We equip and maintain the physiotherapy departments of a hospital network, where therapists still hold walking patients by hand.
We need a gait rehabilitation training robot: a battery-driven wheeled frame that goes over the floor with the patient, supports her pelvis and shows exercises on a screen.

1. Patients weigh up to 120 kg, and it must hold one who gives way completely. Hip widths run from 330 to 400 mm.
2. It takes her up from a seat, hip joints 550 mm above the floor, and supports her standing with them at 900 mm.
3. Her pelvis must move as in walking: 40 mm up and down at 1.8 steps a second, 40 mm to each side, 4 degrees of turn and 10 degrees of forward and backward tilt each way. The therapist can block the sideways freedom.
4. Speed up to 1 m/s, ramps up to 5 degrees. Turning must not drag her sideways.
5. It passes doors 900 mm clear and parks within 1,400 mm length and 1,800 mm height. Mass at most 160 kg. Her legs need 500 mm of free width.
6. A handhold on each side bears 600 N downward.
7. Two hours of training per charge at 300 W average, from our 24 V, 10 A chargers.
8. One stop button halts everything. Without power, staff can lower the patient and push the machine away.
9. Whatever she touches is disinfected daily.
10. The screen unit fixes by VESA 75.
11. Our own technicians repair it on site with hand tools.
12. We take 100 a year. It is a middle-priced machine: cost matters, after safety and downtime.
13. The maker is a medium-sized medical equipment builder with machining, fabrication and finishing, and outside suppliers for castings, mouldings, printed parts, profiles, upholstery and electronics.

---

**What a hanging patient asks**

A patient of 120 kg weighs 1,177 N. I allow 30 kg for the parts that rise with her, so the lift holds 1,472 N. A pelvis that moves 40 mm at 1.8 steps a second peaks at π × 40 × 1.8 = 226 mm/s and 2.6 m/s², which brings the force to about 1,860 N. These figures, and the distance from lift to hips, size most of the machine.

**Where the driven wheels stand**

The base is a U, open to the rear, so that the therapist can follow. Driven wheels at the front would be simplest to wire, but the robot would then turn about a point some 750 mm ahead of the patient. At 30 degrees a second her hips would be swept sideways at 390 mm/s. I put the wheels beside her, with the axle 35 mm behind the hip pivots. Even with both hips 25 mm back, her weight stays ahead of the tyres on level floor.

Hub motors fit inside legs 79 mm wide and leave 591 mm between them. A gearmotor beside each wheel would take that width from the patient. Each motor gives 12 N m rated and 30 N m peak. With about 257 kg in all, a 5 degree ramp asks (220 N + 50 N rolling) × 0.1 m / 2 = 13.5 N m per wheel, so a ramp is a short overload. Holding there takes 11 N m of the 15 N m brakes.

**Keeping the tyres loaded at a ramp**

Rear casters catch a backward lean, but they roll 276 mm behind the tyres. At the foot of a 5 degree ramp, fixed ones would be pushed up by 24 mm and lift the tyres off the floor. Each therefore hangs under a hinged flap that lets the trailing wheel rise by 27 mm before it meets rubber stops. When the robot backs onto a ramp, the casters swing forward and have 18 mm for the 19 they need, so the rubber stops must become 2 mm thinner. Each driven wheel sits in a swing arm that stands on a rubber stop on level floor. In a dip, a soft spring lowers it by 17 mm.

**One column in front**

Two columns beside the patient would shorten the lever, but they would block the therapist's hands and need two synchronised lifts. One column ahead of her takes 1,177 N × 0.69 m = 812 N m. Two steel posts, 60 × 40 × 5, carry it at just under 50 MPa where the cable inlets weaken them. Two size 20 rails with blocks 250 mm apart see about 1.6 kN per block. The column bolts to the base with eight M10 screws and two dowels, so it is built and tried on a bench.

**A lift that follows a step and can't let go**

A self-locking screw needs no brake, but with a 4 mm lead it would have to turn at 3,400 rpm to follow the pelvis, and friction would eat much of the power. I use a 20 × 10 ball screw, driven 2:1 by belt from a 600 W servo. That gives 3,000 / 60 / 2 × 10 = 250 mm/s, and 1.91 × 2 × 2π / 0.01 × 0.85 = 2,040 N.

A ball screw runs back, so the brake sits on the screw itself: 4 N m against 1,472 × 0.01 / 2π = 2.3 N m. A second encoder on the screw sets the brake if the belt slips or breaks. A centrifugal brake limits any descent to about 400 mm/s.

**Freeing the pelvis**

Behind the carriage come a slide with 50 mm of sway each way, a boom, and a yoke that twists 10 degrees each way on a kingpin in tapered roller bearings. Springs centre both, and a knob locks each. The upper sway rail is pulled by 1,177 × 558 / 98 = 6.7 kN. At full sway four of its screws take most of that, so the rails have M4 screws every 30 mm instead of every 60.

Two arms slide on the yoke's cross bar in 15 mm steps. The knob's dog point only sets the width; the arm block's grip round the bar carries the weight. Each arm ends in a ball spline with 25 mm of travel each way, so one hip can lead the other, and load cells there tell the wheels where she wants to go. The leg loops pull inward, which twists each spline by 589 N × 90 mm + 412 N × 134 mm = 108 N m. A cross pin of 8 mm carries this into the crank. The arms pass 200 mm above her hip joints, so the yoke clears her thighs when she sits.

**Making a hundred a year**

No large mould or casting pattern pays at this number. Base, column spine, boom and yoke are welded from S235, mostly sawn tube and laser-cut plate. Welding pulls them out of line, so rail seats, bearing faces and kingpin holes are machined afterwards. Blocks and carriage are milled 6061. Most covers are folded 1.5 mm 5052 sheet. Curved pieces such as fenders, column cap and console are printed in PA12, mostly with 3 mm walls. The column's shell is a 6063 profile. Casters, hub motors, guide rails, screw, spline, drives, buckles and battery are bought.

**Power, stops and hidden cables**

The battery holds 24 V × 30 Ah = 720 Wh. A safety relay opens the drives' torque-off inputs, the three brakes' supply and the main contactor. Without power, a red pull knob releases the lift brake by cable while the shorted motor slows the descent. A key frees the wheel brakes from a small standby battery: 0.6 Ah at 1.7 A is about 20 minutes.

Wheel cables run through the leg tubes, the console's through the left handrail, and the pelvic support's in an energy chain between the posts.

**Assembly and repair**

The order is base and wheels, finished column, electronics, covers, pelvic support, screen, then handrails and console. For a wheel change, the wheel's cables are unplugged, one screw under the pivot comes out and the arm drops off its pin. Drives and contactor stand on one upright plate, the drives facing the rear panel and the contactor the front. The boom's sensor amplifier comes out with its hatch.

**Check against the brief**

- Patient and hip width: holding 120 kg is only partly shown. The posts see 50 of S235's 235 MPa and the lift brake 2.3 of its 4 N m, but yoke, hip plates and the jerk of a fall into slack straps must be worked out, and a proof load must confirm it. Pads set from 294 to 444 mm: met.
- Height: hip joints from 500 to 1,000 mm. Met.
- Pelvic movement: 250 mm/s, 50 mm of sway, 15 degrees of tilt, and 5.4 degrees of turn at the widest setting. Met, with locks. There is no sideways roll of the pelvis. Unlocked side support is soft, about 1.1 N/mm. Whether that steadies a patient falling sideways is open: your therapists must say, or the springs become stiffer.
- Speed: 10 rad/s × 0.1 m = 1 m/s, met. Turning at 30 degrees a second sweeps her hips sideways at 60 mm × 0.52 = 31 mm/s at most, not 390: met. Ramp: met, for a short while above the motors' rating. Even if a motor lost as much as the 200 W it is rated to give, ten metres at 0.3 m/s would warm its 1.15 kg stator by 200 W × (13.5 / 12)² × 33 s / (1.15 kg × 400 J/kg K) = 18 °C. At that rate three minutes would add 99 °C, so longer ramps need the motor's real losses. A 10 mm sill from rest asks 800 N × 44 mm = 35 N m per wheel, beyond the peak, so it needs a run-up or a push. Do your doors have such sills? Then it needs stronger motors.
- Size: 753 mm wide over screw heads, about 880 with both front pedals turned out; 1,213 long, about 1,240 with casters at their worst; 1,611 high. Met for 900, 1,400 and 1,800.
- Free width: 587 mm between screw heads, about 510 with both rear casters turned in. Met, but an ordinary wheelchair won't fit between the legs. If she must rise from one, they must stand wider: please tell me.
- Mass: the budget is 120 kg and the piece-by-piece estimate about 137. Both are under 160; to be weighed.
- Handholds: 600 N × 480 / 4 = 72 N m gives 79 of 235 MPa in the 30 × 1.5 tube, before the twist from its bowed shape and the console's holes in the left one. Both must be worked out, then the rails tested.
- Running time: 600 of 720 Wh. Met until the battery has aged to five sixths of its capacity. The charging socket takes 24 V, 10 A: met if your chargers' end voltage suits LiFePO4, which you must confirm.
- Stop, lowering and pushing: provided, to be tested. I expect a descent of about 40 mm/s.
- Disinfection: coated webbing, skinned pads, paint and handrail grips, to be tested. Bought foam grips have no such skin and would be the weak spot, so the grips are smooth silicone rubber sleeves, 4 mm thick. They are less soft to hold than foam.
- VESA 75: four M4 nuts in a 75 mm square, met. Repair with hand tools: to be tried by your technicians.
- Volume: the processes suit 100 a year. Cost: not costed; quotes must come before release.

design.py (build123d, millimetres) builds the pieces and their assembly, and ends with product, the parts list, where each made piece names the folder of its shop programs. Its other words: bodies: what moves as one, the first standing still; joins: how the copies of a body hold; joints: a tree, each at 0 in the pose drawn; stops: copies that meet at the end of a range; couples: gears, screws, belts and cables; rolls: how it runs on the floor; springs: their two ends; cables: drawn only; order: each copy with the way it comes from, and how far; show: about six seconds of the product at work; along: threaded on before the wire is fixed; slings: cloth or cord fast to two bodies; bends: pressed aside as the other moves; carries: the load of its use; yearly: how many are made in a year; spec: the ratings, loads, sizes and flows of such a product; drives: what moves each axis; tools: tool points with their payload; unit: two parts of one bought reducer or screw. Part 1 of 6:

FILE: design.py
"""Overground gait rehabilitation trainer: a driven U-shaped base, a lift column and a pelvic support.

x runs from the front face to the rear, y across (the patient's left is -y), z up from the floor.
"""

import functools
import math

from build123d import *


SIDES = (-1, 1)  # left, right
PITCH = {3: 0.5, 4: 0.7, 5: 0.8, 6: 1, 8: 1.25, 10: 1.5}
CLEARANCE = {3: 3.4, 4: 4.5, 5: 5.5, 6: 6.6, 8: 9, 10: 11}
COUNTERBORE = {3: 6.5, 4: 8, 5: 10, 6: 11, 8: 15, 10: 18}
LEAD_IN = 0.5
CLINCH_HOLE, STANDOFF_HOLE = 5.4, 4.2  # self-clinching M4 nut and M3 standoff


def grid(us, vs):
    return [(u, v) for u in us for v in vs]


def ring(radius, count, start=0):
    turns = [math.radians(start + k * 360 / count) for k in range(count)]
    return [(radius * math.cos(a), radius * math.sin(a)) for a in turns]


def both(size):
    return (-size, size)


def moved(points, du=0, dv=0):
    return [(u + du, v + dv) for u, v in points]


# ---- Frame
LEG_Y, LEG_TOP, LEG_LOW = 335, 170, 25
SKIN, SKIN_R = 1.5, 3  # thickness and inside bend radius of the covers
PLATE = 3
TUBE_W, TUBE_H, TUBE_T, TUBE_R = 70, 140, 3, 6  # legs and boom
TUBE_TOP = LEG_TOP - SKIN
TUBE_Z = TUBE_TOP - TUBE_H / 2
LEG_W = TUBE_W + 2 * (PLATE + SKIN)
HALF_W = LEG_Y + LEG_W / 2
LEG_INNER, LEG_OUTER = LEG_Y - TUBE_W / 2, LEG_Y + TUBE_W / 2
HOUSING_L = 300
BACK_X = HOUSING_L - SKIN
CROSS_W, CROSS_H = 80, 100
CROSS_X = BACK_X - CROSS_W
TUBE_END = 700
LEG_WINDOW, LEG_WINDOW_XS = (90, 60, 20), (385, 525)  # they lighten the legs' side walls, under the covers
DECK_Z, DECK_T = 142, 4  # the casters' height
DECK_TOP = DECK_Z + DECK_T
NOSE_H, NOSE_HALF = 40, 357
HORN = [(18, 0), (172, 0), (278, -87), (278, -102), (298, -102), (298, NOSE_H), (18, NOSE_H)]  # from the deck's underside
PAD_X, PAD_L, PAD_W, PAD_T = 215, 160, 244, 14
FOOT_BOLTS = grid((-63, -25, 25, 63), both(104))
FOOT_DOWELS = grid((50,), both(50))
DECK_GROMMET = (120, 70)
BAY_X, BAY_LOW, BAY_TOP = 640, 30, TUBE_TOP - SKIN_R
NOTCH_X, TAIL_END = 1048, 1165
TAIL_X, TAIL_Z, TAIL_L, TAIL_T, ROOF_X, ROOF_T = 996, 146, 44, 10, 1030, 4  # the wheel spring's seat, and the roof behind it
BRIDGE_XS, BRIDGE_L, BRIDGE_T = (788, 986), 16, 6
BUFFER_AT = (-15, 45)  # the white plug in each leg's end cap: y from the leg's middle, z

# ---- Casters
FRONT_CASTER_X, REAR_CASTER_X = 75, 1131
CASTER_D, CASTER_W, TRAIL = 100, 30, 30
CASTER_PAD_T = 6
FRONT_CASTER, REAR_CASTER = dict(high=DECK_Z, plate=8, stem=28, crown=38, r=38), dict(high=125, plate=4, stem=20, crown=22, r=35)
FLAP_X, FLAP_END, FLAP_T, FLAP_W, FLAP_RISE, FLAP_PIN_D, FLAP_HOLE = 992, 1158, 10, TUBE_W - 2, 9, 6, 6.1
FLAP_Z = REAR_CASTER["high"] + FLAP_T / 2
FLAP_PINS, FLAP_STOP_Y = [(FLAP_X, FLAP_Z), (1039, REAR_CASTER["high"] - FLAP_PIN_D / 2)], 23  # its hinge, and the pin that it hangs on over a dip

# ---- Covers
CORNER_R = 16
SKIRT_LOW, SKIRT_TOP = 140, 162
SKIRT_SLOPE = [(169, SKIRT_LOW), (275, 53), (275, LEG_LOW)]
SKIRT_FRONT_SCREWS = grid((-340, 0, 340), (152,))
SKIRT_SIDE_SCREWS = grid((288,), (137, 56))
SKIRT_HOLE = (288, 77)
APRON_SCREWS = grid((76, 237), (172,))
SEAM_FRONT, SEAM_REAR = 298, 262  # where the hood sits on the apron
EAVE_FRONT, EAVE_REAR, RIDGE_Z = 395, 362, 488
RIDGE_FRONT, RIDGE_REAR = RIDGE_Z - EAVE_FRONT, HOUSING_L - (RIDGE_Z - EAVE_REAR)
ROOF_END, HOOD_FLANGE, FLANGE_TOP = 284, 24, 354
HOOD_SCREWS = grid(both(361), (280, 340))
BACK_LOW = 50
BACK_SCREWS = grid((-270, -90, 90, 270), (120,))
MAIN_SWITCH_AT, CHARGER_AT = (-180, 330), (-240, 330)
FREEWHEEL_AT, STANDBY_AT, STANDBY_BOLT, STANDBY_T = (130, 340), (215, 340), 45, 30
VENT_AT, VENT_L, VENT_W, VENT_PITCH = (240, 280), 120, 4, 12
LIGHT_L, LIGHT_H, LENS_T, LENS_LAP = 616, 30, 3, 16
SONAR_YS, SONAR_Z, SONAR_D = (-255, 0, 255), 210, 19
TONGUE_X, TONGUE_Z = 150, 262
COVER_SEAM = 780
COVER_SCREWS = grid((751,), (151, 53))
WINDOW_L, WINDOW_W = 168, 56
FENDER_END, FENDER_T, FENDER_TOP, HUMP_L, HUMP_W, FENDER_SCREW_Y = 1005, 10, 240, 172, 62, 24
END_SCREW_Z = BAY_TOP - BRIDGE_L / 2  # in a bridge that stands across the leg's end
RATING_AT, RATING_SIZE, RATING_T = (384, 101), (98, 68), 0.3

# ---- Wheel drives; along the axle, +z points inboard
WHEEL_X, WHEEL_D, TYRE_W = 885, 200, 44
WHEEL_Z = WHEEL_D / 2
RIM_R, ROTOR_R, GAP_R, STATOR_R, STACK = 85, 76, 70, 52, 20
ROOM, WHEEL_WALL, BOSS_END = 16, 21, 25
FORK_IN, FORK_T, AXLE_FLATS, AXLE_NUT_H, CABLE_SLOT = 26, 5, 14, 6, 7
CABLE_SLOT_END, CABLE_SLOT_FLOOR = 5.5, 1
FORK_OUT = FORK_IN + FORK_T
AXLE_END, AXLE_THREAD = FORK_OUT + AXLE_NUT_H, 9  # M16x1
WEB_LOW, WEB_TOP, FLANGE_END, HUB_BORE_R = 5, 9, 14, 49
HUB_BOLTS, LID_BOLTS = ring(16, 4, 45), ring(80.5, 6, 30)
BRAKE_BOLTS, DISC_PINS, READER_BOLTS = ring(44.5, 3, 30), ring(24, 3), grid((-30,), both(10))
# The brake fills the stator's hub. Its springs press with 690 N, which at a friction of 0.3 on both faces of the disc, 36.5 from the axis, holds 15 N m;
# magnet and armature, a ring of 26.5 x 15, pull that in over 0.3 with 0.8 T and 420 ampere-turns, for which the coil's 13 x 8 window takes 13 of its 20 W.
BRAKE_R, MAGNET_R, LINING_R, DISC_R = HUB_BORE_R - 0.5, 22, 28, 45
DISC_LOW, DISC_T, BRAKE_GAP, ENCODER_RING_T = -12.7, 2.5, 0.15, 1.5
BRAKE_LEAD = (34, -20)
BEARING_SEAT, BEARING_LIP = 15.99, 14  # 32 N7, for the turning outer ring of a 6804
AXLE_SEAT, AXLE_R, END_PLAY = 9.99, 11.5, 0.3  # 20 g6: the standing inner rings slide, and have end play at the axle's shoulders
SHOULDER = ROOM - END_PLAY / 2
AXLE_SIDE = [(AXLE_R, SHOULDER, 0.3), (AXLE_SEAT, SHOULDER), (AXLE_SEAT, FORK_IN, LEAD_IN), (8, FORK_IN), (8, AXLE_END, 0.8), (0, AXLE_END)]
AXLE = [*((r, -z, *c) for r, z, *c in AXLE_SIDE[::-1]), (AXLE_R, WEB_TOP), (22, WEB_TOP, LEAD_IN), (22, FLANGE_END, LEAD_IN), (AXLE_R, FLANGE_END), *AXLE_SIDE]
STATOR_HUB = [(AXLE_R + 0.02, WEB_LOW, LEAD_IN), (HUB_BORE_R, WEB_LOW), (HUB_BORE_R, -12, LEAD_IN), (54, -12, LEAD_IN), (54, -STACK / 2), (STATOR_R - 0.03, -STACK / 2),
              (STATOR_R - 0.03, WEB_TOP, LEAD_IN), (AXLE_R + 0.02, WEB_TOP, LEAD_IN)]
DRUM = [(BEARING_LIP, -BOSS_END), (20, -BOSS_END, LEAD_IN), (20, -WHEEL_WALL), (RIM_R, -WHEEL_WALL, 1), (RIM_R, ROOM, LEAD_IN), (ROTOR_R, ROOM, LEAD_IN), (ROTOR_R, -STACK / 2),
        (ROTOR_R - 3, -STACK / 2), (ROTOR_R - 3, -ROOM), (BEARING_SEAT, -ROOM, LEAD_IN), (BEARING_SEAT, -ROOM - 7), (BEARING_LIP, -ROOM - 7)]
WHEEL_LID = [(BEARING_SEAT, ROOM, LEAD_IN), (ROTOR_R - 5, ROOM), (ROTOR_R - 5, ROOM - 3), (ROTOR_R - 0.02, ROOM - 3, LEAD_IN), (ROTOR_R - 0.02, ROOM), (RIM_R - 0.5, ROOM),
             (RIM_R - 0.5, WHEEL_WALL, LEAD_IN), (20, WHEEL_WALL), (20, BOSS_END, LEAD_IN), (BEARING_LIP, BOSS_END), (BEARING_LIP, ROOM + 7), (BEARING_SEAT, ROOM + 7)]

# ---- Swing arms, measured from the axle
# On a level floor each arm stands on its bump stop, so that the tyre takes the patient's weight; in a dip its spring drops it by up to 17.
PIVOT_DX, SPRING_DX, DROOP = -140, 133, 7
TAIL_DZ, TAIL_BLOCK_L, TAIL_BLOCK_H, SEAT_DEPTH = -30, 42, 16, 3
PIVOT_NOSE, PIVOT_HEEL, PIVOT_BLOCK_H, PIVOT_D = 38, 25, 24, 12
FORK_TOP, TIE_DXS, TIE_DZ, PHASES_D, SIGNALS_D = 20, (-104, -62), 14, 3.4, 2.8
PIVOT_BOLT, TAIL_BOLT = 17, 14
FORK_BOLTS = [*((PIVOT_DX + d, 0) for d in both(PIVOT_BOLT)), *((SPRING_DX + d, TAIL_DZ - 1) for d in both(TAIL_BOLT))]
SPRING_SEAT = WHEEL_Z + TAIL_DZ + TAIL_BLOCK_H / 2 - SEAT_DEPTH
WHEEL_SPRING = dict(wire=2.2, outer=32, active_coils=8, free_length=145, fitted_length=TAIL_Z - SPRING_SEAT)
BUFFER_D, BUFFER_T, DROOP_D, DROOP_ARM = 20, 5, 12, 30
SPACER_L = TAIL_Z - SPRING_SEAT - BUFFER_T
DROOP_Z = WHEEL_Z + PIVOT_BLOCK_H / 2 / math.cos(math.radians(DROOP)) + (DROOP_ARM + 0.42 * DROOP_D) * math.tan(math.radians(DROOP)) + BUFFER_T
FLAP_STOP_X = FLAP_X + (TUBE_TOP - ROOF_T - BUFFER_T - FLAP_Z - FLAP_T / 2 / math.cos(math.radians(FLAP_RISE))) / math.tan(math.radians(FLAP_RISE)) - 0.42 * BUFFER_D
SHIM_T, BUSH_FLANGE = 1, 2.8  # the shims are chosen to suit the welded bay, and leave 0.2 on each side
SWING_BUSH = [(PIVOT_D / 2, 0, 0.3), (11, 0, 0.3), (11, BUSH_FLANGE), (8.015, BUSH_FLANGE), (8.015, BUSH_FLANGE + PLATE, LEAD_IN), (PIVOT_D / 2, BUSH_FLANGE + PLATE, 0.3)]
PIN_R, PIN_HALF = 5.97, 37.5
PIVOT_PIN = [(0, -PIN_HALF), (PIN_R, -PIN_HALF, 0.8), (PIN_R, PIN_HALF, 0.8), (0, PIN_HALF)]
SPACER = [(0, 0), (BUFFER_D / 2 + 0.5, 0, LEAD_IN), (BUFFER_D / 2 + 0.5, SPACER_L, LEAD_IN), (0, SPACER_L)]

# ---- Column
COLUMN_X, COLUMN_L, COLUMN_W, COLUMN_R, COLUMN_TOP = 150, 132, 180, 8, 1310
SHELL_T, SHELL_LOW, SLOT_W, SHELL_SCREW_Z = 3, 372, 44, 425
FOOT_Z, FOOT_T, HEAD_T = DECK_TOP + PAD_T, 12, 5
POST_X, POST_Y, POST_L, POST_W, POST_T, SKIM = 186, 62, 60, 40, 5, 0.5
POST_LOW, POST_TOP = FOOT_Z + FOOT_T, COLUMN_TOP - HEAD_T
POST_GAP = POST_Y - POST_W / 2
SEAT_X = POST_X + POST_L / 2 - SKIM
INLET_Z, LOOP_EXIT, BRAKE_EXIT, HEAD_EXIT = 205, (178, 790), (178, 1015), (196, 1270)  # cable holes in the posts
POST_HOLE = 22
BOSS_T = COLUMN_W / 2 - SHELL_T - POST_Y - POST_W / 2
TIE_X, TIE_T, TIE_SKIM = 159, 11, 1  # the ties are faced with the rail seats, after welding
TIE_FACE = TIE_X + TIE_T
LOW_TIE, HIGH_TIE = (255, 382), (905, 975)
GUIDE_Z, GUIDE_L, GUIDE_PITCH = 803, 860, 60  # size 20 rails
GUIDE_20 = dict(w=20, h=17.5, top=30, block_w=44, block_l=77, holes=grid(both(18), both(16)), thread=5, seat=9)
GUIDE_15 = dict(w=15, h=15, top=28, block_w=34, block_l=61, holes=grid(both(13), both(13)), thread=4, seat=9.5)
GUIDE_HOLES = [GUIDE_PITCH * k for k in range(-7, 8)]

# ---- Lift drive
LIFT_DOWN, LIFT_UP, LEAD = 312, 188, 10  # the arms go from 700 to 1,200 above the floor, the patient's hip joints from 500 to 1,000
SCREW_X, SCREW_LOW, SCREW_TOP = 202, 230, 1022
BELT_PITCH, BELT_W, BELT_Z, MOTOR_TEETH, SCREW_TEETH = 5, 15, 232, 20, 40
MOTOR_X, MOTOR_Z = SCREW_X - 111.4, SCREW_LOW + 30  # both shafts end flush with their pulleys, over a washer and an end screw
MOTOR_BOLTS = ring(35, 4, 45)  # 60 mm servo flange: 70 bolt circle, 50 pilot
BRACKET_T, BRACKET_R, BRACKET_W, BRACKET_FRONT, BRACKET_TOP, TENSION = 5, 6, 80, 48, 342, 2
BRACKET_BOLTS = grid(both(25), (305, 330))
BLOCK_L, LOW_BLOCK_W, HIGH_BLOCK_W = 56, 76, 78
LOW_BLOCK_Z, LOW_BLOCK_H, HIGH_BLOCK_Z, HIGH_BLOCK_H = 262, 24, 947, 20
LOW_BLOCK_BOLTS, BLOCK_DOWELS, HIGH_BLOCK_BOLTS = grid(both(29), (6, 18)), grid(both(10), (16,)), grid(both(25), (10,))
CAP_Z, CAP_T, CAP_BOLTS = LOW_BLOCK_Z + LOW_BLOCK_H, 4, grid(both(16), both(16))
LIFT_BRAKE_BOLTS = ring(25, 4, 45)
SCREW_READER_X, SCREW_READER_BOLT, END_WASHER_T = 177, 10, 1.5  # the screw's own encoder, under the low block
SCREW_READER_BOLTS = grid((SCREW_READER_X - SCREW_X,), both(SCREW_READER_BOLT))
OVERSPEED_R, OVERSPEED_FLOOR, OVERSPEED_H = 29, 5, 27  # the centrifugal brake's drum, whose lip centres it on the lift brake
OVERSPEED_DRUM = [(13, 0, 0.3), (30.05, 0), (30.05, -2, 0.3), (33, -2, 0.3), (33, OVERSPEED_H, LEAD_IN), (OVERSPEED_R, OVERSPEED_H, LEAD_IN), (OVERSPEED_R, OVERSPEED_FLOOR), (13, OVERSPEED_FLOOR)]
NUT_Z, NUT_BOLTS = 644, ring(23.5, 4, 45)  # 2010 ball nut: 47 bolt circle
CELL_Z, NUT_BRACKET_Z, NUT_BRACKET_H, NUT_BRACKET_W = NUT_Z + 10, NUT_Z + 53, 40, 58
NUT_BRACKET_BOLTS = grid(both(18), (8, 32))
LIMIT_Y, LIMIT_L, LIMIT_BOLT = -36, 38, 9
LIMIT_ZS = (NUT_Z - 8 - LIFT_DOWN, NUT_BRACKET_Z + NUT_BRACKET_H + LIFT_UP)  # the safety nut and the nut bracket pass them at 2 mm
BUFFER_H = 21
# At the top of the stroke 25 stays free over carriage, neck block and sway plate, for a finger: the slot runs on through the head plate and up into the cap.
FINGER_X, FINGER_W, FINGER_TOP = 240, 52, 1360
CARRIAGE_X, CARRIAGE_T, CARRIAGE_W, CARRIAGE_TOP = SEAT_X + GUIDE_20["top"], 20, 168, 1092
RUNNER_ZS = (735, 985)
RUNNERS = grid(both(POST_Y), RUNNER_ZS)
NECK_X, NECK_W = CARRIAGE_X + CARRIAGE_T, 30
NECK_BOLT_ZS, NECK_DOWEL_ZS, NECK_CABLE_Z = (946, 1009, 1045, 1082), (978, 1027), 914
CHAIN_Y, CHAIN_ZS, CHAIN_END_L, CHAIN_END_H, CHAIN_BOLT = 35, (740, 715), 30, 11, 8  # the energy chain's fixed end on a lug of the right post, and its moving end on the carriage
CHAIN_XS, CHAIN_LUG_T = (TIE_FACE + CHAIN_END_H / 2, CARRIAGE_X - CHAIN_END_H / 2), 6  # the ends face each other, two bend radii apart
# The brake's Bowden cable: its sheath stands on an adjuster in the high block, is clipped down the left post, and ends in the knob, whose bracket is part of the column.
RELEASE_AT, ADJUSTER_OUT = (SCREW_X + 12, -34), 15
SHEATH_D, SHEATH_X, SHEATH_LIFT, CLIP_HOLE = 5, 203, 4, 8
SHEATH_CLIPS = grid((SHEATH_X,), range(410, 801, 130))
KNOB_X, KNOB_AT, KNOB_HOLE, KNOB_BRACKET_H = BACK_X - 1, (SHEATH_LIFT - POST_GAP, 340), 32, 40
KNOB_BOLTS = grid((180, 202), KNOB_AT[1:])

# ---- Sway slide
SWAY, BOOM_Z = 50, 1014
SWAY_X, SWAY_T, SWAY_HALF, SWAY_LOW, SWAY_TOP = 286, 18, 117, 900, 1136
SWAY_FACE = SWAY_X + SWAY_T
SWAY_RAIL_DZ, SWAY_RAIL_L, SWAY_RUNNER_Y = 49, 228, 31
SWAY_HOLES, RAIL_BED = [30 * k for k in range(-3, 4)], 1  # seven M4 of class 12.9 hold each rail in a groove
SWAY_RAIL_X = SWAY_FACE - RAIL_BED
SADDLE_X, SADDLE_T, SADDLE_W, SADDLE_H = SWAY_RAIL_X + GUIDE_15["top"], 14, 124, 152
BAR_DZ, BAR_T, BAR_L = 83, 10, 60
BAR_BOLT_Y, BAR_END_BOLTS, EDGE_BOLT_ZS = 102, (22, 44), both(35)
ROD_X, ROD_D = SWAY_FACE + 13.5, 18
LUG_L, LUG_W, LUG_H, LUG_BOLT = 25, 16, 44, 16
SWAY_SPRING = dict(wire=2.3, outer=24, active_coils=18, free_length=162, fitted_length=SWAY_HALF - LUG_W / 2)
SWAY_ROD = [(0, -SWAY_HALF), (ROD_D / 2, -SWAY_HALF, LEAD_IN), (ROD_D / 2, SWAY_HALF, LEAD_IN), (0, SWAY_HALF)]
SCALE_DZ, SCALE_READER_Y = -21, 26
END_LIP_Y, BELLOWS_XS = 92, (361, 375)
LOCK_X, LOCK_Y = SADDLE_X + SADDLE_T / 2, -55  # the knob locks the slide in its middle
DAMPER_L = 23  # a spring plunger in the lower bar rubs on the saddle: screwed in or out, it damps the sway with 5 to 17 N
FLANGE_X, FLANGE_T, FLANGE_BOLTS = SADDLE_X + SADDLE_T, 8, grid(both(52), (-67, 0, 67))

# ---- Boom and yoke
BOOM_X, BOOM_END, TWIST_X, TWIST = FLANGE_X + FLANGE_T, 535, 500, 10
BOOM_LOW, BOOM_TOP = BOOM_Z - TUBE_H / 2, BOOM_Z + TUBE_H / 2
DOUBLER_T, HUB_L, HUB_R, KINGPIN_D, COLLAR_D, KINGPIN_THREAD = 8, 128, 27.5, 20, 25, 22
# The nut draws the kingpin's collar, both cones and a support ring down onto the boom's doubled floor, which takes the weight.
# The collar slides in the boom's roof and the head stands clear of it, so the tube's height has no part in the bearings' setting.
HEAD_GAP, KINGPIN_HEAD = 1.5, 4
KINGPIN_GRIP, COLLAR_L = HEAD_GAP + TUBE_H + DOUBLER_T - 3, HEAD_GAP + (TUBE_H - HUB_L) / 2
KINGPIN = [(0, -KINGPIN_GRIP - KINGPIN_THREAD), (8, -KINGPIN_GRIP - KINGPIN_THREAD, 1), (8, -KINGPIN_GRIP), (KINGPIN_D / 2 - 0.01, -KINGPIN_GRIP, 1), (KINGPIN_D / 2 - 0.01, -COLLAR_L),
           (COLLAR_D / 2 - 0.01, -COLLAR_L, 0.3), (COLLAR_D / 2 - 0.01, 0), (17, 0), (17, KINGPIN_HEAD, 1), (0, KINGPIN_HEAD)]
CUP_SEAT, CUP_DEPTH = 20.98, 15  # 42 P7, for the cup of a 32004, bored after welding
YOKE_HUB = [(CUP_SEAT, -HUB_L / 2, LEAD_IN), (HUB_R, -HUB_L / 2, LEAD_IN), (HUB_R, HUB_L / 2, LEAD_IN), (CUP_SEAT, HUB_L / 2, LEAD_IN), (CUP_SEAT, HUB_L / 2 - CUP_DEPTH),
            (17.5, HUB_L / 2 - CUP_DEPTH), (17.5, CUP_DEPTH - HUB_L / 2), (CUP_SEAT, CUP_DEPTH - HUB_L / 2)]
LEVER_L, LEVER_T, LEVER_Z, STOP_ARM, LOCK_ARM = 78, 20, BOOM_Z - HUB_L / 2, 68, 62  # the twist's stops and lock act on a lever inside the boom
DOG_D, INDEX_D, LOCK_DOG = 7, 7.2, 7  # the dog point of an M10 stud, and the holes that it enters
YOKE_X, YOKE_Z, YOKE_W, YOKE_H, WEB_T = 590, 972, 40, 30, 15
YOKE_FACE = YOKE_X - YOKE_W / 2
EAR_X, EAR_T, TWIST_SPRING_Y, PILOT_T = 424, 8, 60, 25
TWIST_SPRING = dict(wire=4, outer=25, active_coils=9, free_length=100, fitted_length=YOKE_FACE - EAR_X - EAR_T - 2 * PILOT_T)
PILOT = [(0, -3), (4.02, -3, LEAD_IN), (4.02, 0), (12, 0), (12, PILOT_T, 0.3), (8.2, PILOT_T), (8.2, PILOT_T + 7, 1), (0, PILOT_T + 7)]
AMPLIFIER_AT, AMPLIFIER_BOLT, AMPLIFIER_T = (437, 1033), 30, 20  # it comes out with a hatch in the boom's right side
HATCH_SIZE, HATCH_OPENING, HATCH_T, HATCH_BOLTS = (86, 80), (78, 54), 2, grid(both(30), both(34))
HALL_X, HALL_BOLT, HALL_Z = 461, 7, 1055
BOOM_PORT, PLUG_SEAT, PLUG_L = (384, 1060), 4.5, 30  # the socket on each side for an arm's load cell
BOOM_SOCKETS = grid((385,), both(18))  # underneath

# ---- Pelvic arms
# The arms pass the patient's waist, 200 above her hip joints, so that the yoke stays over her thighs when she sits.
HIP_X, HIP_Z, ARM_IN, ARM_OUT, ARM_STEP, HIP_TILT = 850, 1012, 30, 45, 15, 15
ARM_Y, LINK_Y = 130, 220  # the arms are cranked, to stay 25 clear of handrails and console at full sway, twist and width
ARM_FRONT, ARM_CHIN, ARM_REAR, ARM_W, ARM_TOP = 489, 520, 666, 52, 1040
ARM_CAP_L, ARM_CAP_T, SLIDE_PLAY, CLAMP_DOG, LOW_KNOB = 68, 10, 0.3, 5, 20
CLAMP_STUD = ARM_CAP_T + CLAMP_DOG + 2  # the stud's shoulder meets the cross bar before the knob meets the cap
ARM_LOW = YOKE_Z - YOKE_H / 2 - 2 * SLIDE_PLAY
ARM_CAP_BOLTS = grid(both(27), both(18))
INDEX_YS = range(ARM_Y - ARM_IN, ARM_Y + ARM_OUT + 1, ARM_STEP)  # the knob's dog point sets the width, and carries none of the weight
ARM_STOP_Y, YOKE_HALF = INDEX_YS[0] - ARM_W / 2 - 5, INDEX_YS[-1] + ARM_W / 2
# Each shaft slides fore and aft between two springs in its bore, which bear on the load cell through a rod. One hip thus leads while the other trails,
# and the pelvis turns about its own axis, by 7 degrees each way at about 1 N m a degree
STRIDE, GLAND_HEAD, GLAND_THREAD, GLAND_FLATS, STRIDE_BORE = 25, 4, 10, 18, 14.5
STRIDE_ROD_L, STRIDE_ROD_HEAD = 90, 5.5  # ISO 7379 shoulder screw 8 x 90
SPLINE_D, SPLINE_NUT_D, SPLINE_NUT_L, SPLINE_FRONT, SPLINE_END = 25, 37, 60, ARM_FRONT + STRIDE + GLAND_HEAD, 732
STRIDE_SPRING = dict(wire=1, outer=13, active_coils=14, free_length=80, fitted_length=ARM_FRONT + STRIDE_ROD_L - SPLINE_FRONT - GLAND_THREAD)
STRIDE_SPRING_XS = (SPLINE_FRONT + GLAND_THREAD, ARM_FRONT + STRIDE_ROD_L + STRIDE_ROD_HEAD)
GLAND_END = ARM_FRONT + STRIDE_ROD_L - STRIDE - SPLINE_FRONT  # its head stops on the load cell, its tube on the rod's head
STRIDE_GLAND = [(4.1, -GLAND_HEAD), (10.5, -GLAND_HEAD, LEAD_IN), (10.5, 0), (8, 0), (8, GLAND_THREAD, 1), (5.3, GLAND_THREAD), (5.3, GLAND_END, 0.3), (4.1, GLAND_END)]
SPLINE_NUT_XS = (ARM_REAR - SPLINE_NUT_L - 3, ARM_REAR - 2)
SPLINE_KEY_XS = [x - SPLINE_NUT_L / 2 + d for x in SPLINE_NUT_XS for d in both(16)]  # two dog points at the ends of each nut's keyway
CRANK_FRONT, CRANK_KNEE, CRANK_REAR, CRANK_W, CRANK_H, CRANK_BLADE, CRANK_SUNK = 698, 723, 800, 36, 40, 13, 5
CRANK_BOLT_X, CRANK_PIN_X, CRANK_PIN_D = 707, 720, 8  # a cross pin through both walls and the shaft carries the crank's torque; the screw takes up the seat's play
CELL_W, CELL_FLANGE, CELL_T, CELL_BOLTS = 48, 6, 12, grid(both(19), both(19))
LINK_FRONT, LINK_REAR, LINK_H, LINK_W, LINK_R, LINK_BOLTS = 728, 878, 62, 24, 24, grid((788,), both(11))
GROOVE_R = 6
HIP_STOP_R, HIP_STOP_D, HIP_FLANGE = 24, 20.5, 8
HIP_BUSH = [(8, 0, LEAD_IN), (12, 0, 0.3), (12, 2), (10.015, 2), (10.015, LINK_W + 2, LEAD_IN), (8, LINK_W + 2, LEAD_IN)]
HIP_PIN = [(0, -HIP_FLANGE), (32, -HIP_FLANGE), (32, 0, LEAD_IN), (7.97, 0), (7.97, LINK_W + 2.3, LEAD_IN), (0, LINK_W + 2.3)]
HIP_PLATE_Y = LINK_W / 2 + 2 + HIP_FLANGE  # from the link's middle to the hip plate's back

# ---- Harness, measured from a hip plate's pivot: a belt round the pelvis and a padded loop under each leg, all hung on steel buckles and adjustable at both ends
HIP_FLAT, HIP_WING, HIP_ANGLE, HIP_T, HIP_BEND_R = 100, 48, 30, 6, 6
WING_TOP, WING_LOW, LUG_TOP, HIP_LOW, LUG_END, LOOP_R = -60, -112, -118, -150, -42, 70  # the loops' lugs are bent away from the patient, and their buckles stay 25 clear of the handrails in every pose
PAD_TOP, PAD_WING = -40, 54  # the pad covers the plate and its wings, past their ends
PAD_NOTCH_L, PAD_NOTCH_H = 32, 20  # its lower corners are cut away for the loops' buckles
WEBBING, WEBBING_W, FOLD_R = 2, 50, 2.1  # 50 mm polyester harness webbing, 20 kN, coated with polyurethane to be wiped
STOP_L, STOP_T = 20, 6  # each tail is turned back round a strip and sewn through: 10 thick, it can't pass its adjuster
EYE_FLAT, EYE_R, EYE_ANGLE, TAIL_GAP = 7, 6, 30, 0.1
BUCKLE_W, BUCKLE_T, ANCHOR_T, ANCHOR_BAR, BUCKLE_BAR = 62, 12, 6, 44, 42
WAIST_Z, BELT_EYE, BELT_X, BELT_R, BELT_TAILS = -85, 14, 124, 40, (35, 80)  # the belt closes on girths of 850 to 1,400
LOOP_EYE, LOOP_LEAN, LOOP_DROP, LOOP_TAIL = (-22, (LUG_TOP + HIP_LOW) / 2), 35, 91, 125  # each loop closes on 550 to 900
CUFF_W, CUFF_WRAP, PAD_FOAM, FOAM_T = 70, 180, 10, 15  # pads and cuffs are closed-cell foam in a sprayed polyurethane skin, which bears disinfectant

# ---- Head
CAP_H, LENS_END, LENS_FRONT_H, CHEEK_TOP, PRINT_WALL = 17, 229, 30, 1385, 3
CAP_TOP = COLUMN_TOP + CAP_H
BARREL_AT, BARREL_R, BARREL_HALF, BARREL_BOSS = (256, 1361), 24, 94, (18, 1.5)
HEAD_CAP_BOLTS = [*grid((222,), both(76)), *grid((271,), both(45))]
SCREEN_X, SCREEN_LOW, SCREEN_W, SCREEN_H, SCREEN_D, SCREEN_R = 260, 1366, 356, 245, 36, 14
SCREEN_Z = SCREEN_LOW + SCREEN_H / 2
SCREEN_PORT = -40  # the cables' hole, from the screen's middle
PANEL_W, PANEL_H, PANEL_T, BEZEL_LAP = 322, 206, 8, 6
SCREEN_SCREWS = [*grid(both(171), (12,)), *grid(both(135), both(115.5))]
VESA = grid(both(37.5), both(37.5))  # VESA 75
COMPUTER_Y, COMPUTER_BOLTS = 110, grid(both(22), both(68))
STAND_X, STAND_W, STAND_T, STAND_R, STAND_TOP, STAND_BOLTS = 208, 100, 5, 10, 1538, grid((216, 232), both(28))
NECK_HALF, NECK_TOP, NECK_RIM = 62, 1570, 14
NECK_CURVE = [(182, 1372), (208, 1420), (231, 1465), (243, 1525), (249, NECK_TOP)]
NECK_SCREWS = [*grid(both(69), (1400, 1489)), *grid((-69, -23, 23, 69), (1577,))]
HEAD_LED_X = 176

# ---- Handrails and console
RAIL_D, RAIL_T, RAIL_X, RAIL_Z, UPRIGHT_X, RAIL_SLOPE, SWEEP_R, KNEE_R = 30, 1.5, 192, 1209, 608, 15, 190, 60
SOCKET_R, SOCKET_H, SOCKET_FLOOR, SOCKET_SCREW_Z = 34, 56, 6, 14
SOCKET_SKIN = [(SOCKET_R, 0, LEAD_IN), (SOCKET_R, 22), (19, SOCKET_H), (RAIL_D / 2 + 0.2, SOCKET_H, LEAD_IN)]
SOCKET = [(5.5, 0), *SOCKET_SKIN, (RAIL_D / 2 + 0.2, SOCKET_FLOOR), (5.5, SOCKET_FLOOR)]
SPIGOT_R, SPIGOT_H, FOOT_SCREW_Z = 18, 20, 27  # a rail stands on a spigot of the leg, and its foot socket slides down over both
SPIGOT = [(11, 0), (SPIGOT_R - 0.1, 0), (SPIGOT_R - 0.1, SKIN + SPIGOT_H, 1), (11, SKIN + SPIGOT_H, LEAD_IN)]
FOOT_SOCKET = [(SPIGOT_R + 0.1, 0, 2.5), *SOCKET_SKIN, (RAIL_D / 2 + 0.2, SPIGOT_H + 0.5), (SPIGOT_R + 0.1, SPIGOT_H + 0.5)]
RAIL_LEAD = LEG_Y - SWEEP_R - COLUMN_W / 2 - SOCKET_FLOOR
SLOPE_COS, SLOPE_SIN = math.cos(math.radians(RAIL_SLOPE)), math.sin(math.radians(RAIL_SLOPE))
KNEE_REACH = KNEE_R * math.tan(math.radians(90 - RAIL_SLOPE) / 2)
RAIL_RUN = (UPRIGHT_X - RAIL_X) / SLOPE_COS - SWEEP_R - KNEE_REACH
RAIL_DROP = RAIL_Z - (UPRIGHT_X - RAIL_X) * SLOPE_SIN / SLOPE_COS - KNEE_REACH - LEG_TOP - SPIGOT_H
GRIP_D, GRIP_SWEEP, GRIP_RUN = 38, 40, 52
CONSOLE_RUN, CONSOLE_L, CONSOLE_OUT, CONSOLE_DEEP, CONSOLE_LID, LID_T = 105, 100, 27, 60, 22, 5
POD_Y, POD_R, POD_DEEP, CONSOLE_PORT = 39, 18.5, 26, -28  # the pod beside the rail carries stop button and joystick
CONSOLE_BOLTS, CONSOLE_PIN = grid(both(41), both(21)), grid(both(41), (0,))  # four screws clamp it, two through the rail keep it from turning
STOP_AT, JOYSTICK_AT, USB_AT, USB_BOLT = (-60, POD_Y), (-12, POD_Y), (18, -46), 13

# ---- Battery and electronics
BATTERY_AT, BATTERY_L, BATTERY_W, BATTERY_H = (145, -212), 197, 166, 170
STRAP_W, STRAP_BOLT, STRAP_R, TRAY_LIP = 30, 120, 7.5, 22
STRAP_FOOT, STRAP_LEG = STRAP_BOLT + 12, BATTERY_L / 2 + 1
BATTERY_POLES = grid(both(50), (BATTERY_W / 2 - 22,))
POLE_TOP, POLE_FUSE_H = BATTERY_H - 2, 20
RACK_X, RACK_Y, RACK_W, RACK_H, RACK_FOOT = 150, 247, 230, 254, 55
RACK_BOLTS = grid((40,), (-90, -20, 40))
DRIVE_YS, DRIVE_Z, DRIVE_BOLT = (-76, 0, 76), 170, 56
CONTACTOR_Y, FUSE_Y, RELAY_Y, CONVERTER_Y, GEAR_Z, GEAR_BOLT = -86, -40, 6, 74, 60, 38
CHOPPER_AT, CHOPPER_BOLT = (245, 205), 56  # on the deck, which takes its heat
CHOPPER_BOLTS = moved(grid((0,), both(CHOPPER_BOLT)), *CHOPPER_AT)
RACK_UNITS = {"Servo drive": (72, 33, DRIVE_BOLT, 8), "Contactor": (46, 62, GEAR_BOLT, 2), "Fuse holder": (30, 32, GEAR_BOLT, 2), "Safety relay": (45, 70, GEAR_BOLT, 6),
              "Converter": (72, 32, GEAR_BOLT, 4), "Brake chopper": (60, 33, CHOPPER_BOLT, 2)}  # width, depth, screws, terminals in a row
BOARD_L, BOARD_W, BOARD_R, BOARD_T, BOARD_Z, BOARD_LIFT = 150, 100, 2, 1.6, 192, 9
BOARD_BOLTS = grid((-70, 0, 70), both(45))
PLUGS = {"supply": (-49, -36), "relay": (-14, -36), "console": (14, -36), "tape": (35, -36), "status": (52, -36), "head": (64, -15), "boom": (64, 3), "drives": (64, 21),
         "front light": (30, 36), "right sonar": (-8, 36), "middle sonar": (-28, 36), "left sonar": (-48, 36)}
TAPE_SENSOR_X, TAPE_SENSOR_H, TAPE_SENSOR_BOLT = 238, 17, 80


# ======== Modelling helpers ========
WAYS = {"+X": Rot(0, 90, 0), "-X": Rot(0, -90, 0), "+Y": Rot(-90, 0, 0), "-Y": Rot(90, 0, 0), "+Z": Rot(0, 0, 0), "-Z": Rot(180, 0, 0)}
ON_BASE, HANGING = (Align.CENTER, Align.CENTER, Align.MIN), (Align.CENTER, Align.CENTER, Align.MAX)
CUT = Mode.SUBTRACT


def on(way, level, points):
    """Places on the face that looks along way at that level; points are the two other coordinates, in the order x, y, z."""
    k = "XYZ".index(way[1])
    return [Pos(*p[:k], level, *p[k:]) * WAYS[way] for p in points]


def within(frames, places):
    return [frame * place for frame in frames for place in places]


def block(xs, ys, zs, mode=Mode.ADD):
    with Locations((sum(xs) / 2, sum(ys) / 2, sum(zs) / 2)):
        Box(abs(xs[1] - xs[0]), abs(ys[1] - ys[0]), abs(zs[1] - zs[0]), mode=mode)


def stud(places, d, height):
    with Locations(*places):
        Cylinder(d / 2, height, align=ON_BASE)


def drill(places, d, depth):
    with Locations(*places):
        Cylinder(d / 2, depth, align=HANGING, mode=CUT)


def blind(places, d, depth):
    """A hole that ends in the drill's point."""
    drill(places, d, depth)
    with Locations(*within(places, [Pos(0, 0, -depth)])):
        Cone(0, d / 2, 0.3 * d, align=HANGING, mode=CUT)


def clear(places, thread, depth):
    drill(places, CLEARANCE[thread], depth)


def tap(places, thread, depth):
    """A blind tapped hole: the thread, and three pitches of tap drill under it."""
    drill(places, thread, depth)
    drill(places, thread - PITCH[thread], depth + 3 * PITCH[thread])


def counterbore(places, thread, depth, sunk):
    clear(places, thread, depth)
    drill(places, COUNTERBORE[thread], sunk)


def cone(places, d, small):
    with Locations(*places):
        Cone(small / 2, d / 2, (d - small) / 2, align=HANGING, mode=CUT)


def countersink(places, thread, depth):
    clear(places, thread, depth)
    cone(places, 2.25 * thread, CLEARANCE[thread])


def seat(places, d, depth):
    """A fitting bore with its lead-in."""
    drill(places, d, depth)
    cone(places, d + 2 * LEAD_IN, d)


def outline(points, plane=Plane.XY):
    """A sketch through points (u, v) or (u, v, corner radius)."""
    with BuildSketch(plane) as sketch:
        with BuildLine():
            Polyline(*[p[:2] for p in points], close=True)
        make_face()
        for u, v, radius in (p for p in points if len(p) > 2):
            fillet(sketch.vertices().sort_by_distance((u, v, 0))[0], radius)
    return sketch.sketch


def rectangle(length, width, radius=0, at=(0, 0), plane=Plane.XY):
    with BuildSketch(plane) as sketch:
        with Locations(at):
            RectangleRounded(length, width, radius) if radius else Rectangle(length, width)
    return sketch.sketch


def box_section(width, height, wall, radius, plane):
    with BuildSketch(plane) as sketch:
        RectangleRounded(width, height, radius)
        RectangleRounded(width - 2 * wall, height - 2 * wall, radius - wall, mode=CUT)
    return sketch.sketch


def folded(points, thickness, radius, plane):
    """The section of a folded sheet: one face runs through points, the metal lies to their left, radius is inside the bends."""
    ways = [(Vector(*b) - Vector(*a)).normalized() for a, b in zip(points, points[1:])]
    lefts = [Vector(-w.Y, w.X) for w in ways]
    near, far = [], []
    for k, p in enumerate(points):
        a, b = lefts[max(k - 1, 0)], lefts[min(k, len(lefts) - 1)]
        q, turn = Vector(*p) + (a + b) * thickness / (1 + a.dot(b)), a.cross(b).Z
        radii = ((), ()) if abs(turn) < 1e-9 else ((radius + thickness,), (radius,))[:: 1 if turn > 0 else -1]
        near.append((*p, *radii[0]))
        far.append((q.X, q.Y, *radii[1]))
    return outline(near + far[::-1], plane)


def chamfered(profile):
    """The corners of a turned profile (r, z) or (r, z, chamfer)."""
    corners = []
    for k, p in enumerate(profile):
        if len(p) == 2:
            corners.append(p)
            continue
        for q in (profile[k - 1], profile[(k + 1) % len(profile)]):
            share = p[2] / math.dist(p[:2], q[:2])
            corners.append((p[0] + (q[0] - p[0]) * share, p[1] + (q[1] - p[1]) * share))
    return corners


def turn(profile):
    revolve(outline(chamfered(profile), Plane.XZ), Axis.Z)


def turned(profile):
    with BuildPart() as piece:
        turn(profile)
    return piece.part


def sleeve(bore, outside, low, high):
    return [(bore / 2, low), (outside / 2, low), (outside / 2, high), (bore / 2, high)]


def coil(spring):
    return turned(sleeve(spring["outer"] - 2 * spring["wire"], spring["outer"], 0, spring["fitted_length"]))


def across(sketch, half, mode=Mode.ADD):
    extrude(sketch, amount=half, both=True, mode=mode)


def upward(sketch, height, mode=Mode.ADD):
    extrude(sketch, amount=height, dir=(0, 0, 1), mode=mode)


def rearward(sketch, length, mode=Mode.ADD):
    extrude(sketch, amount=length, dir=(1, 0, 0), mode=mode)


CENTRE = [(0, 0)]


# ======== Frame: welded from S235 ========
def make_leg_tube():
    with BuildPart() as tube:
        rearward(box_section(TUBE_W, TUBE_H, TUBE_T, TUBE_R, Plane.YZ), TUBE_END - CROSS_X)
        drill(on("+Z", TUBE_H / 2, [(UPRIGHT_X - CROSS_X, 0)]), 14, TUBE_T)  # console cable
        for x in LEG_WINDOW_XS:
            across(rectangle(*LEG_WINDOW, (x - CROSS_X, 0), Plane.XZ), TUBE_W, CUT)
        for way, s in (("-Y", -1), ("+Y", 1)):  # room for the tips of the skirt's screws
            drill(on(way, s * TUBE_W / 2, moved(SKIRT_SIDE_SCREWS, -CROSS_X, -TUBE_Z)), 7, TUBE_T)
    return tube.part


def make_cross_tube():
    with BuildPart() as tube:
        across(box_section(CROSS_W, CROSS_H, TUBE_T, TUBE_R, Plane.XZ), LEG_INNER)
        drill(on("+X", CROSS_W / 2, moved(BACK_SCREWS, 0, CROSS_H / 2 - DECK_Z)), 4, TUBE_T)
        drill(on("-Z", -CROSS_H / 2, grid((TAPE_SENSOR_X - CROSS_X - CROSS_W / 2,), both(TAPE_SENSOR_BOLT))), 4, TUBE_T)
        drill(on("+Z", CROSS_H / 2, moved(moved([BATTERY_AT], STRAP_BOLT) + CHOPPER_BOLTS, -CROSS_X - CROSS_W / 2)), 8, TUBE_T)  # room for the tips of the deck's screws
    return tube.part


def make_deck():
    front = SKIN + PLATE
    side = [(front, LEG_OUTER, CORNER_R - front), (CROSS_X, LEG_OUTER), (CROSS_X, LEG_INNER), (BACK_X - 4, LEG_INNER)]
    with BuildPart() as deck:
        upward(outline([(x, -y, *r) for x, y, *r in side] + side[::-1]), DECK_T)
        upward(rectangle(150, 120, 12, BATTERY_AT), DECK_T, CUT)  # the battery's tray closes this window
        clear(on("+Z", DECK_T, grid((FRONT_CASTER_X,), both(LEG_Y))), 10, DECK_T)
        drill(on("+Z", DECK_T, [DECK_GROMMET]), 12, DECK_T)
        drill(on("+Z", DECK_T, moved(grid(both(STRAP_BOLT), (0,)), *BATTERY_AT) + moved(RACK_BOLTS, RACK_X, RACK_Y)), 5, DECK_T)
        drill(on("+Z", DECK_T, CHOPPER_BOLTS), 4, DECK_T)
    return deck.part


def make_nose_bar():
    with BuildPart() as bar:
        block((0, PLATE), both(NOSE_HALF), (0, NOSE_H))
        drill(on("-X", 0, moved(SKIRT_FRONT_SCREWS, 0, -DECK_Z)), 4, PLATE)
    return bar.part


def make_horn():
    with BuildPart() as horn:
        across(outline(HORN, Plane.XZ), PLATE / 2)
        drill(on("+Y", PLATE / 2, moved(APRON_SCREWS + SKIRT_SIDE_SCREWS, 0, -DECK_Z)), 4, PLATE)
    return horn.part


def make_caster_pad():
    with BuildPart() as pad:
        upward(rectangle(80, TUBE_W, 6), CASTER_PAD_T)
        clear(on("+Z", CASTER_PAD_T, CENTRE), 10, CASTER_PAD_T)
    return pad.part


def make_end_cap():
    height = DECK_Z - (TUBE_TOP - TUBE_H)
    with BuildPart() as cap:
        rearward(outline([(-TUBE_W / 2, 0), (-TUBE_W / 2, -height, TUBE_R), (TUBE_W / 2, -height, TUBE_R), (TUBE_W / 2, 0)], Plane.YZ), PLATE)
        drill(on("-X", 0, [(BUFFER_AT[0], BUFFER_AT[1] - DECK_Z)]), 16, PLATE)
    return cap.part


def make_column_pad():
    with BuildPart() as pad:
        upward(rectangle(PAD_L, PAD_W, 8), PAD_T)
        upward(rectangle(96, 160, 12, (-12, 0)), PAD_T, CUT)
        drill(on("+Z", PAD_T, FOOT_BOLTS), 10, PAD_T)
        drill(on("+Z", PAD_T, FOOT_DOWELS), 8, PAD_T)
    return pad.part


def make_bay_plate():
    edge = [(BAY_X, BAY_LOW + 5), (TUBE_END, BAY_LOW), (NOTCH_X - 2, BAY_LOW, 3), (NOTCH_X - 2, TAIL_Z, 6), (TAIL_END, TAIL_Z), (TAIL_END, BAY_TOP), (BAY_X, BAY_TOP, 3)]
    with BuildPart() as plate:
        across(outline([(x - WHEEL_X, z - WHEEL_Z, *r) for x, z, *r in edge], Plane.XZ), PLATE / 2)
        across(rectangle(36, 136, 16, (0, -50), Plane.XZ), PLATE, CUT)  # the axle's nut comes up this slot
        for x, length in ((-80, 64), (66, 60)):
            across(rectangle(length, 76, 20, (x, -2), Plane.XZ), PLATE, CUT)
        drill(on("+Y", PLATE / 2, [(PIVOT_DX, 0)]), 16, PLATE)
        drill(on("+Y", PLATE / 2, moved(COVER_SCREWS, -WHEEL_X, -WHEEL_Z)), 4, PLATE)
        drill(on("+Y", PLATE / 2, FORK_BOLTS[2:]), 9, PLATE)  # a key reaches the tail block's screws
        drill(on("+Y", PLATE / 2, moved(FLAP_PINS, -WHEEL_X, -WHEEL_Z)), FLAP_HOLE, PLATE)
    return plate.part


def make_tail_plate():
    with BuildPart() as plate:
        block((0, TAIL_L), both(TUBE_W / 2), (0, TAIL_T))
        clear(on("+Z", TAIL_T, [(WHEEL_X + SPRING_DX - TAIL_X, 0)]), 8, TAIL_T)
    return plate.part


def make_tail_roof():
    with BuildPart() as roof:
        block((0, TAIL_END - BRIDGE_T - ROOF_X), both(TUBE_W / 2), (0, ROOF_T))
    return roof.part

def make_caster_flap():
    nose, spring = -FLAP_PIN_D, WHEEL_X + SPRING_DX - FLAP_X
    with BuildPart() as flap:
        across(outline([(nose, -FLAP_W / 2), (FLAP_END - FLAP_X, -FLAP_W / 2, 12), (FLAP_END - FLAP_X, FLAP_W / 2, 12), (nose, FLAP_W / 2)]), FLAP_T / 2)
        with BuildSketch():  # forks round the wheel's spring
            SlotCenterToCenter(2 * spring, WHEEL_SPRING["outer"] + 6)
        extrude(amount=FLAP_T, both=True, mode=CUT)
        drill(on("+Y", FLAP_W / 2, CENTRE), FLAP_HOLE, FLAP_W)
        countersink(on("+Z", FLAP_T / 2, [(REAR_CASTER_X - FLAP_X, 0)]), 10, FLAP_T)
    return flap.part


def make_flap_pin():  # the wheel cover keeps it in
    return turned([(0, -PIN_HALF), (FLAP_PIN_D / 2, -PIN_HALF), (FLAP_PIN_D / 2, PIN_HALF), (0, PIN_HALF)])


def make_bridge():
    with BuildPart() as bridge:
        block(both(BRIDGE_L / 2), both(TUBE_W / 2), (0, BRIDGE_T))
        drill(on("+Z", BRIDGE_T, grid((0,), both(FENDER_SCREW_Y))), 4, BRIDGE_T)
    return bridge.part


def make_rail_spigot():
    return turned(SPIGOT)


# ======== Wheel drives and swing arms ========
def make_axle():
    with BuildPart() as axle:
        turn(AXLE)
        for end in SIDES:
            for s in SIDES:
                block(both(10), (s * AXLE_FLATS / 2, s * 10), (end * FORK_IN, end * AXLE_END), CUT)
        with BuildSketch(Plane.YZ.offset(-CABLE_SLOT_FLOOR)):  # the cable passes under the bearing
            with Locations((0, CABLE_SLOT_END + AXLE_END / 2)):
                SlotCenterToCenter(AXLE_END, CABLE_SLOT, rotation=90)
        extrude(amount=FORK_OUT, mode=CUT)
        drill(on("+Z", FLANGE_END, HUB_BOLTS), 4, FLANGE_END - WEB_TOP)
    return axle.part


def make_stator_hub():
    with BuildPart() as hub:
        turn(STATOR_HUB)
        clear(on("+Z", WEB_TOP, HUB_BOLTS + BRAKE_BOLTS + [BRAKE_LEAD]), 4, WEB_TOP - WEB_LOW)
        drill(on("+Z", WEB_TOP, READER_BOLTS), 3, WEB_TOP - WEB_LOW)
        block((0, STATOR_R), both(CABLE_SLOT / 2), (WEB_LOW - 1, WEB_TOP), CUT)  # the cable's way to the axle
    return hub.part


def make_drum():
    with BuildPart() as drum:
        turn(DRUM)
        tap(on("+Z", ROOM, LID_BOLTS), 4, 9)
        drill(on("-Z", -WHEEL_WALL, DISC_PINS), 5, WHEEL_WALL - ROOM)
    return drum.part


def make_wheel_lid():
    with BuildPart() as lid:
        turn(WHEEL_LID)
        clear(on("+Z", WHEEL_WALL, LID_BOLTS), 4, WHEEL_WALL - ROOM)
    return lid.part


def make_fork_plate():
    low, tail = TAIL_DZ - 11, SPRING_DX + 24
    edge = [(PIVOT_DX - 28, -13, 8), (-12, low, 60), (tail, low, 6), (tail, TAIL_DZ + 11, 8), (22, FORK_TOP, 30), (PIVOT_DX + 22, FORK_TOP, 30), (PIVOT_DX - 28, 13, 8)]
    with BuildPart() as plate:
        across(outline(edge, Plane.XZ), FORK_T / 2)
        with BuildSketch(Plane.XZ):  # takes the axle's flats, and lets the cable out above
            Circle(8.1)
            Rectangle(AXLE_FLATS + 0.2, 20, mode=Mode.INTERSECT)
            Rectangle(CABLE_SLOT, 2 * FORK_TOP, align=(Align.CENTER, Align.MIN))
        extrude(amount=FORK_T, both=True, mode=CUT)
        clear(on("+Y", FORK_T / 2, FORK_BOLTS), 5, FORK_T)
        clear(on("+Y", FORK_T / 2, grid(TIE_DXS, (TIE_DZ,))), 4, FORK_T)  # cable ties
        across(rectangle(PIVOT_D + 0.6, 40, 5, (PIVOT_DX, 20 - PIVOT_D / 2 - 1), Plane.XZ), FORK_T, CUT)  # open above: the arm drops off its pin for a wheel change
    return plate.part


def make_pivot_block():
    with BuildPart() as pivot:
        across(rectangle(PIVOT_NOSE + PIVOT_HEEL, PIVOT_BLOCK_H, 2, ((PIVOT_HEEL - PIVOT_NOSE) / 2, 0), Plane.XZ), FORK_IN)
        block(both(PIVOT_D / 2 + 0.05), both(FORK_IN), (-PIN_R, PIVOT_BLOCK_H), CUT)  # the pin's bed
        for way, s in (("-Y", -1), ("+Y", 1)):
            tap(on(way, s * FORK_IN, grid(both(PIVOT_BOLT), (0,))), 5, 13)
        clear(on("-Z", -PIVOT_BLOCK_H / 2, CENTRE), 5, PIVOT_BLOCK_H / 2)
    return pivot.part


def make_tail_block():
    top = TAIL_BLOCK_H / 2
    with BuildPart() as tail:
        block(both(TAIL_BLOCK_L / 2), both(FORK_IN), both(top))
        seat(on("+Z", top, CENTRE), WHEEL_SPRING["outer"] + 1, SEAT_DEPTH)
        for way, s in (("-Y", -1), ("+Y", 1)):
            tap(on(way, s * FORK_IN, moved(FORK_BOLTS[2:], -SPRING_DX, -TAIL_DZ)), 5, 13)
    return tail.part


def make_swing_bush():
    return turned(SWING_BUSH)


def make_pivot_pin():
    with BuildPart() as pin:
        turn(PIVOT_PIN)
        drill(on("+Y", PIN_R, CENTRE), 5, PIVOT_D)
    return pin.part


def make_spring_spacer():
    with BuildPart() as spacer:
        turn(SPACER)
        tap(on("+Z", SPACER_L, CENTRE), 8, 17)
    return spacer.part


def make_wheel_spring():
    return coil(WHEEL_SPRING)


# ======== Covers ========
def wrap(half, end, flange=0):
    """Plan of a cover that runs along one side, across the front and back along the other."""
    side = [(0, half), (end, half)] + [(end, half - flange)] * bool(flange)
    points = side[::-1] + [(x, -y) for x, y in side]
    inner = [(max(x, SKIN) if x < end or not flange else end - SKIN, y - math.copysign(SKIN, y) * (abs(y) == half)) for x, y in points]
    radius = lambda p, more: (CORNER_R - SKIN + more,) if p[0] == 0 else (SKIN + more,) if flange and abs(p[1]) == half else ()
    return outline([(*p, *radius(p, SKIN)) for p in points] + [(*q, *radius(p, 0)) for p, q in zip(points, inner)][::-1])


def side_holes(points, d):
    for way, s in (("-Y", -1), ("+Y", 1)):
        drill(on(way, s * HALF_W, points), d, SKIN)


def make_skirt():
    end = HOUSING_L - 0.5
    with BuildPart() as skirt:
        upward(wrap(HALF_W, end), SKIRT_TOP - LEG_LOW)
        across(outline(moved([(-1, SKIRT_LOW), *SKIRT_SLOPE, (-1, LEG_LOW)], 0, -LEG_LOW), Plane.XZ), HALF_W, CUT)
        clear(on("-X", 0, moved(SKIRT_FRONT_SCREWS, 0, -LEG_LOW)), 4, SKIN)
        side_holes(moved(SKIRT_SIDE_SCREWS, 0, -LEG_LOW), CLEARANCE[4])
        side_holes(moved([SKIRT_HOLE], 0, -LEG_LOW), 9)
    return skirt.part


SEAM = [(-1, SEAM_FRONT), (CORNER_R, SEAM_FRONT), (BACK_X - 2 * SKIN, SEAM_REAR), (HOUSING_L + 1, SEAM_REAR)]
APRON_Z = SKIRT_TOP + 0.5


def make_apron():
    with BuildPart() as apron:
        upward(wrap(HALF_W, HOUSING_L), SEAM_FRONT - APRON_Z)
        across(outline(moved([*SEAM[1:], (HOUSING_L + 1, SEAM_FRONT)], 0, -APRON_Z), Plane.XZ), HALF_W, CUT)
        side_holes(moved(APRON_SCREWS, 0, -APRON_Z), CLEARANCE[4])
        drill(on("-X", 0, grid(SONAR_YS, (SONAR_Z - APRON_Z,))), SONAR_D, SKIN)
    return apron.part


def make_tongue():  # spot-welded inside the apron, locates the hood
    with BuildPart() as tongue:
        across(outline([(-30, 0), (30, 0), (30, 32, 8), (-30, 32, 8)], Plane.XZ), SKIN / 2)
    return tongue.part


def eave_cutter(s):
    """Takes the band's rounded corner down to the roof, square to the sheet."""
    slices = []
    for angle in range(0, 91, 15):
        out = Vector(-math.cos(math.radians(angle)), s * math.sin(math.radians(angle)))
        low = EAVE_FRONT - SEAM_REAR + CORNER_R + (CORNER_R - SKIN) * out.X
        centre = Vector(CORNER_R, s * (HALF_W - CORNER_R))
        slices.append(Wire.make_polygon([centre + out * r + Vector(0, 0, z) for r, z in ((8, low), (24, low), (24, low + 40), (8, low + 40))]))
    return Solid.make_loft(slices)


def make_hood_band():
    relief = BACK_X - 3 * SKIN
    gable = [(relief, FLANGE_TOP), (relief, EAVE_REAR + HOUSING_L - relief), (RIDGE_REAR, RIDGE_Z, CORNER_R), (RIDGE_FRONT, RIDGE_Z, CORNER_R), (CORNER_R, EAVE_FRONT + CORNER_R), (-1, EAVE_FRONT + CORNER_R)]
    with BuildPart() as band:
        upward(wrap(HALF_W, BACK_X, HOOD_FLANGE), RIDGE_Z - SEAM_REAR)
        across(outline([(x, z - SEAM_REAR, *r) for x, z, *r in [*SEAM, (HOUSING_L + 1, FLANGE_TOP), *gable]], Plane.XZ), HALF_W + 1, Mode.INTERSECT)
        block(both(CORNER_R / 2), both(HALF_W - CORNER_R), (EAVE_FRONT + SKIN - SEAM_REAR, RIDGE_Z), CUT)
        add([eave_cutter(s) for s in SIDES], mode=CUT)
        rearward(rectangle(LIGHT_L, 2 * LIGHT_H, 4, (0, SEAM_FRONT - SEAM_REAR), Plane.YZ), SKIN, CUT)
        drill(on("+X", BACK_X, moved(HOOD_SCREWS, 0, -SEAM_REAR)), CLINCH_HOLE, SKIN)
    return band.part


def make_hood_roof():
    half, corner = HALF_W - SKIN, CORNER_R - SKIN
    ridge = [(ROOF_END, EAVE_REAR + HOUSING_L - ROOF_END), (RIDGE_REAR, RIDGE_Z), (RIDGE_FRONT, RIDGE_Z), (SKIN, EAVE_FRONT + SKIN)]
    slope = Plane(origin=(SKIN, 0, SKIN), x_dir=(1, 0, 1), z_dir=(-1, 0, 1))
    with BuildPart() as roof:
        across(folded(moved(ridge, 0, -EAVE_FRONT), SKIN, corner, Plane.XZ), half)
        with BuildSketch(slope):  # the corners follow the band
            for s in SIDES:
                with Locations((corner * math.sqrt(2), s * (half - corner))):
                    Rectangle(2 * corner, 2 * corner, align=(Align.MAX, Align.MAX if s < 0 else Align.MIN))
                    Ellipse(corner * math.sqrt(2), corner, mode=CUT)
        extrude(amount=2 * SKIN, both=True, mode=CUT)
        upward(rectangle(2 * COLUMN_L, COLUMN_W + 4, COLUMN_R + 2, (COLUMN_X + COLUMN_L - 2, 0), Plane.XY.offset(-30)), RIDGE_Z, CUT)
    return roof.part


PANEL_HOLES = [MAIN_SWITCH_AT, CHARGER_AT, FREEWHEEL_AT]
STANDBY_BOLTS = moved(grid(both(STANDBY_BOLT), (0,)), *STANDBY_AT)
